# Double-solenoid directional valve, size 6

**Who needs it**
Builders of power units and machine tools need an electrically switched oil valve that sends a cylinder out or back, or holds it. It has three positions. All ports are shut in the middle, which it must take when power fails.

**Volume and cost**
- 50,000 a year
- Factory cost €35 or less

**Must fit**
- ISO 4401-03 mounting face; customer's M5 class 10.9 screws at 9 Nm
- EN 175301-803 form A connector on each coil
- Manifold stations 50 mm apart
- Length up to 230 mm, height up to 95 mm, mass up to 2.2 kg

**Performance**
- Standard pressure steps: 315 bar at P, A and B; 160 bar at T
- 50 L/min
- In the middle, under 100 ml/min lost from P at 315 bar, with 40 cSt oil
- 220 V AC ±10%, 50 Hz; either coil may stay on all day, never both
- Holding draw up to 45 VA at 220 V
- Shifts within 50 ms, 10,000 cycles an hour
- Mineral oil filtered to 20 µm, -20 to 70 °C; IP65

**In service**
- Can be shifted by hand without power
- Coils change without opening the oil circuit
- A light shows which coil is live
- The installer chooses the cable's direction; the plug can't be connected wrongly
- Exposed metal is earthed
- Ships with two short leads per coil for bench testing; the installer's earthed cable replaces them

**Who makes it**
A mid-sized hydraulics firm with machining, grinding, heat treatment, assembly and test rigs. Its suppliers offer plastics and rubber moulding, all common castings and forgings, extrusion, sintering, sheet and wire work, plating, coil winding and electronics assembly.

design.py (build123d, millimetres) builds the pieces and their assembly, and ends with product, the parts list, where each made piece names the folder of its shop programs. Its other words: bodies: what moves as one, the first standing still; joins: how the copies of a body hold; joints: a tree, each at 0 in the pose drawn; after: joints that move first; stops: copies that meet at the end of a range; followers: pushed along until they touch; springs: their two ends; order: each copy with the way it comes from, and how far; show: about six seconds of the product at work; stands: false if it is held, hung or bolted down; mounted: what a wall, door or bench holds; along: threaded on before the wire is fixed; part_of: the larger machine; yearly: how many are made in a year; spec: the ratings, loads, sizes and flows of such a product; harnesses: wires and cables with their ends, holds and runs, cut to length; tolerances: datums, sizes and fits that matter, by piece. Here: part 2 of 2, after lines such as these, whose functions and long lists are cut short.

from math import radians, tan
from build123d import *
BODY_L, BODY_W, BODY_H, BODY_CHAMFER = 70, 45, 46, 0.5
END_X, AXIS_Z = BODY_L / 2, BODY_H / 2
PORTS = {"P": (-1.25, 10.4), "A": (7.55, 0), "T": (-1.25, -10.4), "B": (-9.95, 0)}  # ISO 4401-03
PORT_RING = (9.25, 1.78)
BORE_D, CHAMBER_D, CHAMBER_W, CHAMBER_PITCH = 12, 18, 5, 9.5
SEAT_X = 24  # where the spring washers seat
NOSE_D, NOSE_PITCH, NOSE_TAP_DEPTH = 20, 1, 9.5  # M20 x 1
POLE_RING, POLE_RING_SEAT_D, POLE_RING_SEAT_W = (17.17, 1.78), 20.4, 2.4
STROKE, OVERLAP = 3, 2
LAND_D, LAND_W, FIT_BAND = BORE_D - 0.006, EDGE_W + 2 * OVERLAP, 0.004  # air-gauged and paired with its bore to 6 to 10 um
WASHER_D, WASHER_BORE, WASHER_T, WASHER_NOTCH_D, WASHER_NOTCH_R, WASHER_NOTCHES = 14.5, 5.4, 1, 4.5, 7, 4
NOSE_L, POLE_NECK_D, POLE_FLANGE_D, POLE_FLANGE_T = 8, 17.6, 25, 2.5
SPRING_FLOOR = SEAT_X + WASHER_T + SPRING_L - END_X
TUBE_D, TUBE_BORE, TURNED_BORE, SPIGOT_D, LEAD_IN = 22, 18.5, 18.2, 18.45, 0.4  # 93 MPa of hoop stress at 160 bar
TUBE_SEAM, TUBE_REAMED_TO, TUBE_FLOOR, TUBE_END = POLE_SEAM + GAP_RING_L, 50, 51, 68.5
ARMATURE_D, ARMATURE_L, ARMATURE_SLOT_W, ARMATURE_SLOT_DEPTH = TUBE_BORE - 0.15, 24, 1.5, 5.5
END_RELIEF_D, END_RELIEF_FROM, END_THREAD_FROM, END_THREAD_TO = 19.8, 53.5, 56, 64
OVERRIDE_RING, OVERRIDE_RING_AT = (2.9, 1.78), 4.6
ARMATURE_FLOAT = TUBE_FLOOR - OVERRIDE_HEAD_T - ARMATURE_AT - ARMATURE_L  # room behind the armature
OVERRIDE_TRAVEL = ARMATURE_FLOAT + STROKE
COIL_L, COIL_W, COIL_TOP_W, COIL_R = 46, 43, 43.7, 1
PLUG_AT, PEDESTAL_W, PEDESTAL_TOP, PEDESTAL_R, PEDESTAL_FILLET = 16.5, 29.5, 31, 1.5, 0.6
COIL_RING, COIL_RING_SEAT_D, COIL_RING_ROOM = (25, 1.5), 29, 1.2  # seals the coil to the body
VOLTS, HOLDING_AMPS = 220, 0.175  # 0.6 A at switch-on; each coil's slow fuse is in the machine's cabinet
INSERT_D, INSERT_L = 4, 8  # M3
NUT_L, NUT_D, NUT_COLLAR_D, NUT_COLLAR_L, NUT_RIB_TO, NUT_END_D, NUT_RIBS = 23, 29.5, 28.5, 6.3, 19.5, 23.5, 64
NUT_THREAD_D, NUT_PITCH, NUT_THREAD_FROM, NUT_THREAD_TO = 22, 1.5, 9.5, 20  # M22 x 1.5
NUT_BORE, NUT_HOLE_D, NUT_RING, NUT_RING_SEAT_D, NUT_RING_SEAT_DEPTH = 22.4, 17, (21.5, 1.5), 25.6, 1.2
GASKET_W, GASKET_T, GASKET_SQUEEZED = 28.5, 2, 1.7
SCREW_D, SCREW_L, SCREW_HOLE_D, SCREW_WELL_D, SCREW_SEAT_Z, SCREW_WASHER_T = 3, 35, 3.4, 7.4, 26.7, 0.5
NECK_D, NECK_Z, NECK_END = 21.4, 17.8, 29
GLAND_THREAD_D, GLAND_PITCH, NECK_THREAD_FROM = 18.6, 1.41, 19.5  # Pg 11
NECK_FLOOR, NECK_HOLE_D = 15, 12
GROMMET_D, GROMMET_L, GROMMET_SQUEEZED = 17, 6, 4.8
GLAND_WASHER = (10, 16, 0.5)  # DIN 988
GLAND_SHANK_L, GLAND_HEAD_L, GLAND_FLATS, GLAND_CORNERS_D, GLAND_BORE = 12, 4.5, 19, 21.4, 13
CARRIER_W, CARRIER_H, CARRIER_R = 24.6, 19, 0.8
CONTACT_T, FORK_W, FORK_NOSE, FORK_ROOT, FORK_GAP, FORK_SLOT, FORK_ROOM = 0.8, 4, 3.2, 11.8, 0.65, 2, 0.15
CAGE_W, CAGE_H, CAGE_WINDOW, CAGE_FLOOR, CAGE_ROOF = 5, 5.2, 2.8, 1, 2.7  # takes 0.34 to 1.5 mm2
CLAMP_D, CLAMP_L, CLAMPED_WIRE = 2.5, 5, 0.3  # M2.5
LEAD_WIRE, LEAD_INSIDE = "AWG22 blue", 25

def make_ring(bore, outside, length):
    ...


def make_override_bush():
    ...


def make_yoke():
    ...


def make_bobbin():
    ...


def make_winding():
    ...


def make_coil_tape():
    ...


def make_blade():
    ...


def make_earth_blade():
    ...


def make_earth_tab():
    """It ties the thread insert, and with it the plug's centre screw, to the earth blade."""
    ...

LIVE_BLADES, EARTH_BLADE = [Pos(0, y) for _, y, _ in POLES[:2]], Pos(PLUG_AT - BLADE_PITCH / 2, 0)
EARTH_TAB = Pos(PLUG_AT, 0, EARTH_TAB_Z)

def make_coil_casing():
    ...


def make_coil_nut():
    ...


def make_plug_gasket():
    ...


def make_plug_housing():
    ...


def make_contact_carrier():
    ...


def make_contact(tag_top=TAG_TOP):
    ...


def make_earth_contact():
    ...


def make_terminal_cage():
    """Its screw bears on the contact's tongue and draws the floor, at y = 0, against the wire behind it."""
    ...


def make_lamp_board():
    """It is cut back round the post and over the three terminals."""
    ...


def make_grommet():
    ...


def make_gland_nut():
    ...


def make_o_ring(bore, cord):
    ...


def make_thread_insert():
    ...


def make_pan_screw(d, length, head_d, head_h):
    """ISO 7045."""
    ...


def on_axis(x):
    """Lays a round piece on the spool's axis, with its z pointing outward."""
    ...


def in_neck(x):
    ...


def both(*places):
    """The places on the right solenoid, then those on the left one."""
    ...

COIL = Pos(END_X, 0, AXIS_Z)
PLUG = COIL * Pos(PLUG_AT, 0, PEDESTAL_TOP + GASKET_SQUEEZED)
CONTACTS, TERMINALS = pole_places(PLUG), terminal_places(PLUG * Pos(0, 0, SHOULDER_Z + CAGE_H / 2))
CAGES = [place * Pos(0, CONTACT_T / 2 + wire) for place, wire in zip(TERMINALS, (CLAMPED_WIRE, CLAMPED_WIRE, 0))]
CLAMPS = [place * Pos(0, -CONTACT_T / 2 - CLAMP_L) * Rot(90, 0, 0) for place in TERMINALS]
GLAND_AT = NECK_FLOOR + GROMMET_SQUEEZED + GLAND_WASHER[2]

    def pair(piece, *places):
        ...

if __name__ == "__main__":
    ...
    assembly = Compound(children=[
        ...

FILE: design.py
        *pair(make_override_bush(), on_axis(END_X + TUBE_FLOOR + LEAD_IN)),  # Override bush
        *pair(make_yoke(), COIL),  # Yoke
        *pair(make_bobbin(), COIL),  # Bobbin
        *pair(make_winding(), COIL),  # Winding
        *pair(make_coil_tape(), COIL),  # Coil tape
        *pair(make_blade(), *[COIL * place for place in LIVE_BLADES]),  # Blade
        *pair(make_earth_blade(), COIL * EARTH_BLADE),  # Earth blade
        *pair(make_earth_tab(), COIL * EARTH_TAB),  # Earth tab
        *pair(make_thread_insert(), COIL * Pos(PLUG_AT, 0, PEDESTAL_TOP)),  # Thread insert
        *pair(make_coil_casing(), COIL),  # Coil casing
        *pair(make_o_ring(*COIL_RING), on_axis(END_X + COIL_RING_ROOM / 2)),  # Coil ring
        *pair(make_o_ring(*NUT_RING), on_axis(END_X + COIL_L + NUT_RING_SEAT_DEPTH / 2)),  # Nut ring
        *pair(make_coil_nut(), on_axis(END_X + COIL_L)),  # Coil nut
        *pair(make_plug_gasket(), PLUG * Pos(0, 0, -(GASKET_T + GASKET_SQUEEZED) / 2)),  # Plug gasket
        *pair(make_contact_carrier(), PLUG),  # Contact carrier
        *pair(make_contact(), *CONTACTS[:2]),  # Contact
        *pair(make_earth_contact(), CONTACTS[2]),  # Earth contact
        *pair(make_terminal_cage(), *CAGES),  # Terminal cage
        *pair(make_pan_screw(CLAMP_D, CLAMP_L, 5, 2.1), *CLAMPS),  # Clamp screw
        *pair(make_lamp_board(), PLUG * Pos(0, 0, CARRIER_H)),  # Lamp board
        *pair(make_plug_housing(), PLUG),  # Plug housing
        *pair(make_ring(3.2, 7, SCREW_WASHER_T), PLUG * Pos(0, 0, SCREW_SEAT_Z)),  # Screw seal
        *pair(make_pan_screw(SCREW_D, SCREW_L, 5.6, 2.4), PLUG * Pos(0, 0, SCREW_SEAT_Z + SCREW_WASHER_T)),  # Centre screw
        *pair(make_grommet(), PLUG * in_neck(NECK_FLOOR - (GROMMET_L - GROMMET_SQUEEZED) / 2)),  # Grommet
        *pair(make_ring(*GLAND_WASHER), PLUG * in_neck(NECK_FLOOR + GROMMET_SQUEEZED)),  # Gland washer
        *pair(make_gland_nut(), PLUG * in_neck(GLAND_AT)),  # Gland nut
    ])


def made(folder, material, finish, **more):
    return {"folder": folder, "material": material, "finish": finish, **more}


def o_ring(size):
    return {"bought": "ORING {}x{}".format(*size), "material": "rubber NBR", "finish": "black rubber"}


def thread(male, d, pitch, start, end):
    return {"male": male, "d": d, "pitch": pitch, "from": start, "to": end}


BODY_THREADS = [thread(False, NOSE_D, NOSE_PITCH, [s * (END_X - POLE_RING_SEAT_W), 0, AXIS_Z], [s * (END_X - NOSE_TAP_DEPTH), 0, AXIS_Z])
                for s in (1, -1)]
PORT_RINGS = [f"Port ring-{n + 1}" for n in range(len(PORTS))]
NUT_THREAD = thread(False, NUT_THREAD_D, NUT_PITCH, [0, 0, NUT_THREAD_FROM], [0, 0, NUT_THREAD_TO])
NECK_THREAD = thread(False, GLAND_THREAD_D, GLAND_PITCH, [NECK_END, 0, NECK_Z], [NECK_THREAD_FROM, 0, NECK_Z])
GLAND_THREAD = thread(True, GLAND_THREAD_D, GLAND_PITCH, [0, 0, 0], [0, 0, GLAND_SHANK_L])

# Each plug's two leads: their length and way from the gland, their free end, and the way back from it
LEADS = {"right": ([72, [96, 0, 77], [103, 0, 74], [105, 0, 63]], [109, 0, 41], [-0.2, 0, 1]),
         "left": ([117, [-97, 0, 75], [-107, 0, 69], [-115, -5, 58], [-112, -18, 46], [-101, -16, 43]], [-90, -2, 61], [-0.2, -0.5, -0.8])}

product = {
    "name": "Double-solenoid hydraulic directional valve NG6",
    "yearly": 50000,
    "part_of": "hydraulic power unit", "stands": False, "mounted": ["Body-1"],
    "pieces": {
        "Body": made("body", "cast iron GJL-300", "#1c4cb0 paint", threads=BODY_THREADS),
        "Spool": made("spool", "case-hardening steel 16MnCr5", "steel"),
        "Nameplate": made("nameplate", "aluminium 5052-H32", "aluminium"),
        "Rivet": {"bought": "grooved pin 2 x 5, round head, steel, ISO 8746", "material": "mild steel", "finish": "zinc steel", "grams": 0.18},
        "Port ring": o_ring(PORT_RING),
        "Spring washer": made("spring_washer", "steel C45", "blackened steel"),
        "Centring spring": made("centring_spring", "spring steel", "steel"),
        "Pole": made("pole", "stainless steel 430", "stainless steel",
                     threads=[thread(True, NOSE_D, NOSE_PITCH, [0, 0, -NOSE_L], [0, 0, -POLE_RING_SEAT_W])]),
        "Pole ring": o_ring(POLE_RING),
        "Shading ring": made("shading_ring", "copper", "copper"),
        "Gap ring": made("gap_ring", "stainless steel 304", "stainless steel"),
        "Pressure tube": made("pressure_tube", "stainless steel 430", "stainless steel",
                              threads=[thread(True, NUT_THREAD_D, NUT_PITCH, [0, 0, END_THREAD_TO], [0, 0, END_THREAD_FROM])]),
        "Armature": made("armature", "stainless steel 430", "nickel"),
        "Push pin": made("push_pin", "stainless steel 304", "stainless steel"),
        "Override pin": made("override_pin", "brass C360", "brass"),
        "Override ring": o_ring(OVERRIDE_RING),
        "Override bush": made("override_bush", "brass C360", "brass"),
        "Yoke": made("yoke", "grain-oriented electrical steel", "steel"),
        "Bobbin": made("bobbin", "PA6-GF30 V0", "white plastic"),
        "Winding": made("winding", "copper winding", "copper"),
        "Coil tape": made("coil_tape", "insulation winding", "yellow plastic"),
        "Blade": made("blade", "brass C260", "tin"),
        "Earth blade": made("earth_blade", "steel DC01", "nickel"),
        "Earth tab": made("earth_tab", "brass C260", "tin"),
        "Thread insert": {"bought": f"INSERT M3x{INSERT_L}"},
        "Coil casing": made("coil_casing", "BMC", "#0c0c0c plastic"),
        "Coil ring": o_ring(COIL_RING),
        "Nut ring": o_ring(NUT_RING),
        "Coil nut": made("coil_nut", "PA6-GF30", "#1c1c1e plastic", threads=[NUT_THREAD]),
        "Plug gasket": made("plug_gasket", "rubber NBR", "black rubber"),
        "Contact carrier": made("contact_carrier", "PA6-GF30 V0", "#7d857b plastic"),
        "Contact": made("contact", "brass C260", "tin", flexible=True),  # the legs of its fork spring
        "Earth contact": made("earth_contact", "brass C260", "tin", flexible=True),
        "Terminal cage": made("terminal_cage", "brass C360", "brass"),
        "Clamp screw": {"bought": f"ISO7045 M{CLAMP_D}x{CLAMP_L}"},
        "Lamp board": made("lamp_board", "FR4", "white plastic"),
        "Plug housing": made("plug_housing", "PC V0", "clear", threads=[NECK_THREAD]),
        "Screw seal": {"bought": "NYLON M3"},
        "Centre screw": {"bought": f"ISO7045 M3x{SCREW_L}"},
        "Grommet": made("grommet", "rubber NBR", "black rubber"),
        "Gland washer": {"bought": "shim ring 10 x 16 x 0.5, steel, DIN 988", "material": "mild steel", "finish": "zinc steel", "grams": 0.5},
        "Gland nut": made("gland_nut", "PA6", "#f4511a plastic", threads=[GLAND_THREAD]),
    },
    "bodies": {"frame": ["Body-1"], "spool": ["Spool-1"]},
    # The rivets grip by their grooves; a port ring is 0.3 larger than its seat, and the subplate squeezes it.
    "joins": [[copy, "Body-1", "press"] for copy in ["Rivet-1", "Rivet-2"] + PORT_RINGS],
    "joints": [{"name": "spool", "type": "slide", "on": "frame", "moves": "spool", "at": [0, 0, AXIS_Z], "axis": [1, 0, 0],
                "range": [-STROKE, STROKE]}],
    "spec": {"size": [2 * (END_X + COIL_L + NUT_L), BODY_W, 85.6], "grams": 1900, "volts": VOLTS, "watts": 30, "ip": 65,
             "mates": [["Body-1", "NG6 valve"],
                       *[[f"Coil casing-{n}", "coil A", [s * (END_X + PLUG_AT), 0, AXIS_Z + PEDESTAL_TOP], [0, 0, 1]] for n, s in ((1, 1), (2, -1))]],
             # Each way is as large as a 6 mm bore or larger; round the spool's shank it is a ring of 42 mm2.
             "flows": [{"of": "mineral oil", "bar": 315, "in": [*PORTS[a], 3], "out": [*PORTS[b], 3], "open": {"spool": stroke}, "shut": {"spool": 0},
                        "bore": 6} for a, b, stroke in [("P", "A", STROKE), ("B", "T", STROKE), ("P", "B", -STROKE), ("A", "T", -STROKE)]],
             "loads": [{"in": "Body-1", "bar": 315}, *[{"in": f"{name}-{n}", "bar": 160} for name in ("Gap ring", "Pressure tube") for n in (1, 2)]]},
    "tolerances": {"Body": {"features": [{"at": [CHAMBER_PITCH / 2, 0, AXIS_Z], "size": [0, FIT_BAND]}]},
                   "Spool": {"features": [{"at": [LAND_D / 2, 0, CHAMBER_PITCH], "size": [-FIT_BAND / 2, FIT_BAND / 2]}]},
                   "Pressure tube": {"features": [{"at": [0, TUBE_BORE / 2, TUBE_SEAM + 5], "size": "H8"},
                                                  {"at": [0, TUBE_D / 2, TUBE_SEAM + 5], "size": "h8"}]},
                   "Armature": {"features": [{"at": [0, ARMATURE_D / 2, ARMATURE_L / 2], "size": "h8"}]}},
    "stops": [], "followers": [], "springs": [], "harnesses": [],
    "order": [{"put": ["Body-1"]}, {"put": ["Spool-1"], "from": [1, 0, 0], "travel": BODY_L}],
    "show": [step for stroke in (STROKE, -STROKE) for step in [
        {"light": True, "seconds": 0.3}, {"move": {"spool": stroke}, "seconds": 1.2},
        {"light": False, "seconds": 0.3}, {"move": {"spool": 0}, "seconds": 1.2}]],
}

for n, side, s in [(1, "right", 1), (2, "left", -1)]:
    out, inward, top = [s, 0, 0], [-s, 0, 0], [0, 0, 1]
    blades, contacts = [[f"{name}-{2 * n - i}" for i in (1, 0)] for name in ("Blade", "Contact")]
    cages, clamps = [[f"{name}-{3 * n - i}" for i in (2, 1, 0)] for name in ("Terminal cage", "Clamp screw")]

    def at(x):
        return [s * x, 0, AXIS_Z]

    def slide(name, axis, span, **more):
        return {"name": f"{side} {name}", "type": "slide", "on": "frame", "moves": f"{side} {name}", "at": at(END_X), "axis": axis,
                "range": span, **more}

    def put(name, way=None, travel=0, **more):
        return {"put": [f"{name}-{n}"], **({"from": way, "travel": travel} if way else {}), **more}

    def group(name, steps, way, travel):
        return [{"group": f"{side} {name}", "steps": steps}, {"put": [f"@{side} {name}"], "from": way, "travel": travel}]

    product["bodies"] |= {f"{side} washer": [f"Spring washer-{n}"], f"{side} armature": [f"Armature-{n}", f"Push pin-{n}"],
                          f"{side} override": [f"Override pin-{n}"]}
    product["joins"] += [
        [f"Shading ring-{n}", f"Pole-{n}", "braze"],
        # Laser welds through the wall, dressed flush. Tube and ring are reamed as one; the pole's seam, clear of the armature, shuts them.
        [f"Pressure tube-{n}", f"Gap ring-{n}", "weld"], [f"Gap ring-{n}", f"Pole-{n}", "weld"],
        [f"Push pin-{n}", f"Armature-{n}", "press"], [f"Override bush-{n}", f"Pressure tube-{n}", "press"],
        *[[blade, f"Winding-{n}", "solder"] for blade in blades], [f"Earth blade-{n}", f"Yoke-{n}", "weld"],  # by laser, across all laps
        *[[f"Earth tab-{n}", f"{name}-{n}", "solder"] for name in ("Earth blade", "Thread insert")],
        *[[f"Coil casing-{n}", inside, "overmould"]
          for inside in blades + [f"{name}-{n}" for name in ("Yoke", "Bobbin", "Winding", "Coil tape", "Earth blade", "Earth tab", "Thread insert")]],
        *[[contact, f"Contact carrier-{n}", "press"] for contact in contacts + [f"Earth contact-{n}"]],
        [f"Contact carrier-{n}", f"Plug housing-{n}", "snap"],
        *[[f"Lamp board-{n}", contact, "solder"] for contact in contacts]]
    product["joints"] += [slide("washer", out, [0, STROKE]),
                          slide("armature", out, [0, ARMATURE_FLOAT], on="spool"),
                          slide("override", inward, [0, OVERRIDE_TRAVEL], after={"spool": -s * STROKE})]
    product["stops"] += [
        {"joint": "spool", "at": -s * STROKE, "between": [f"Armature-{n}", f"Pole-{n}"]},
        {"joint": f"{side} armature", "at": 0, "between": [f"Push pin-{n}", "Spool-1"]},
        {"joint": f"{side} armature", "at": ARMATURE_FLOAT, "between": [f"Armature-{n}", f"Override pin-{n}"]},
        {"joint": f"{side} override", "at": 0, "between": [f"Override pin-{n}", f"Pressure tube-{n}"]},
        {"joint": f"{side} override", "at": OVERRIDE_TRAVEL, "between": [f"Override pin-{n}", f"Armature-{n}"]}]
    product["followers"] += [{"joint": f"{side} washer", "between": [f"Spring washer-{n}", "Spool-1"], "toward": -1}]
    product["springs"] += [{"copy": f"Centring spring-{n}", "from": [f"{side} washer", at(SEAT_X + WASHER_T)],
                            "to": ["frame", at(END_X + SPRING_FLOOR)]}]
    (hang, tip, back), mouth = LEADS[side], Pos(0, (CONTACT_T + CLAMPED_WIRE) / 2, CAGE_H / 2)
    terminals = {pole: {"on": cage, "by": "screw", "at": list((place * mouth).position), "out": top}
                 for pole, cage, place in zip("LN", cages, both(*TERMINALS)[3 * n - 3:])}
    # Two leads and no earth core: the installer's cable takes their place, and the earth terminal too.
    product["harnesses"] += [{
        "name": f"{side} leads", "after": f"Gland nut-{n}",
        "ends": terminals | {"supply": {"by": "open", "at": tip, "out": back, "row": [1, 0, 0], "pitch": 5}},
        "holds": {"gland": {"by": f"Grommet-{n}", "at": list((both(PLUG)[n - 1] * in_neck(NECK_FLOOR + 1)).position), "along": out}},
        "runs": [["L", LEAD_INSIDE, "gland", *hang, "supply"], ["N", LEAD_INSIDE, "gland"]],
        "wires": [["L", "L.1", "supply.1", LEAD_WIRE, HOLDING_AMPS], ["N", "N.1", "supply.2", LEAD_WIRE, HOLDING_AMPS]]}]
    product["order"] += [
        put("Spring washer", out, 15), put("Centring spring", out, 15),
        *group("pole tube", [
            put("Pressure tube"), put("Gap ring", inward, 5),
            put("Override ring", inward, 62), put("Override bush", inward, 62), put("Override pin", inward, 62),
            *group("armature", [put("Armature"), put("Push pin", inward, 12)], inward, 40),
            *group("pole", [put("Pole"), put("Shading ring", out, 5)], inward, 28),
            put("Pole ring", inward, 12)], out, 15),
        put("Coil ring", out, 72),
        *group("coil", [
            put("Bobbin"), put("Winding", in_place="wound"), put("Coil tape", in_place="wound"), {"put": blades, "from": top, "travel": 15},
            put("Yoke", [0, 0, -1], 45), put("Earth blade", top, 25), put("Earth tab", top, 15), put("Thread insert", top, 15),
            put("Coil casing", top, 60)], out, 75),
        put("Nut ring", out, 25), put("Coil nut", out, 25), put("Plug gasket", top, 15),
        *group("plug", [
            put("Contact carrier"), {"put": contacts + [f"Earth contact-{n}"], "from": top, "travel": 25},
            {"put": cages, "from": top, "travel": 15}, put("Lamp board", top, 10),
            {"put": clamps[:2], "from": out, "travel": 16}, {"put": clamps[2:], "from": [0, s, 0], "travel": 16},
            put("Plug housing", top, 30), put("Grommet", out, 18), put("Gland washer", out, 12), put("Gland nut", out, 12)], top, 15),
        put("Screw seal", top, 6), put("Centre screw", top, 40)]

product["order"] += [{"put": ["Nameplate-1"], "from": [0, 0, 1], "travel": 45}, {"put": ["Rivet-1", "Rivet-2"], "from": [0, 0, 1], "travel": 45},
                     {"put": PORT_RINGS, "from": [0, 0, -1], "travel": 5}]
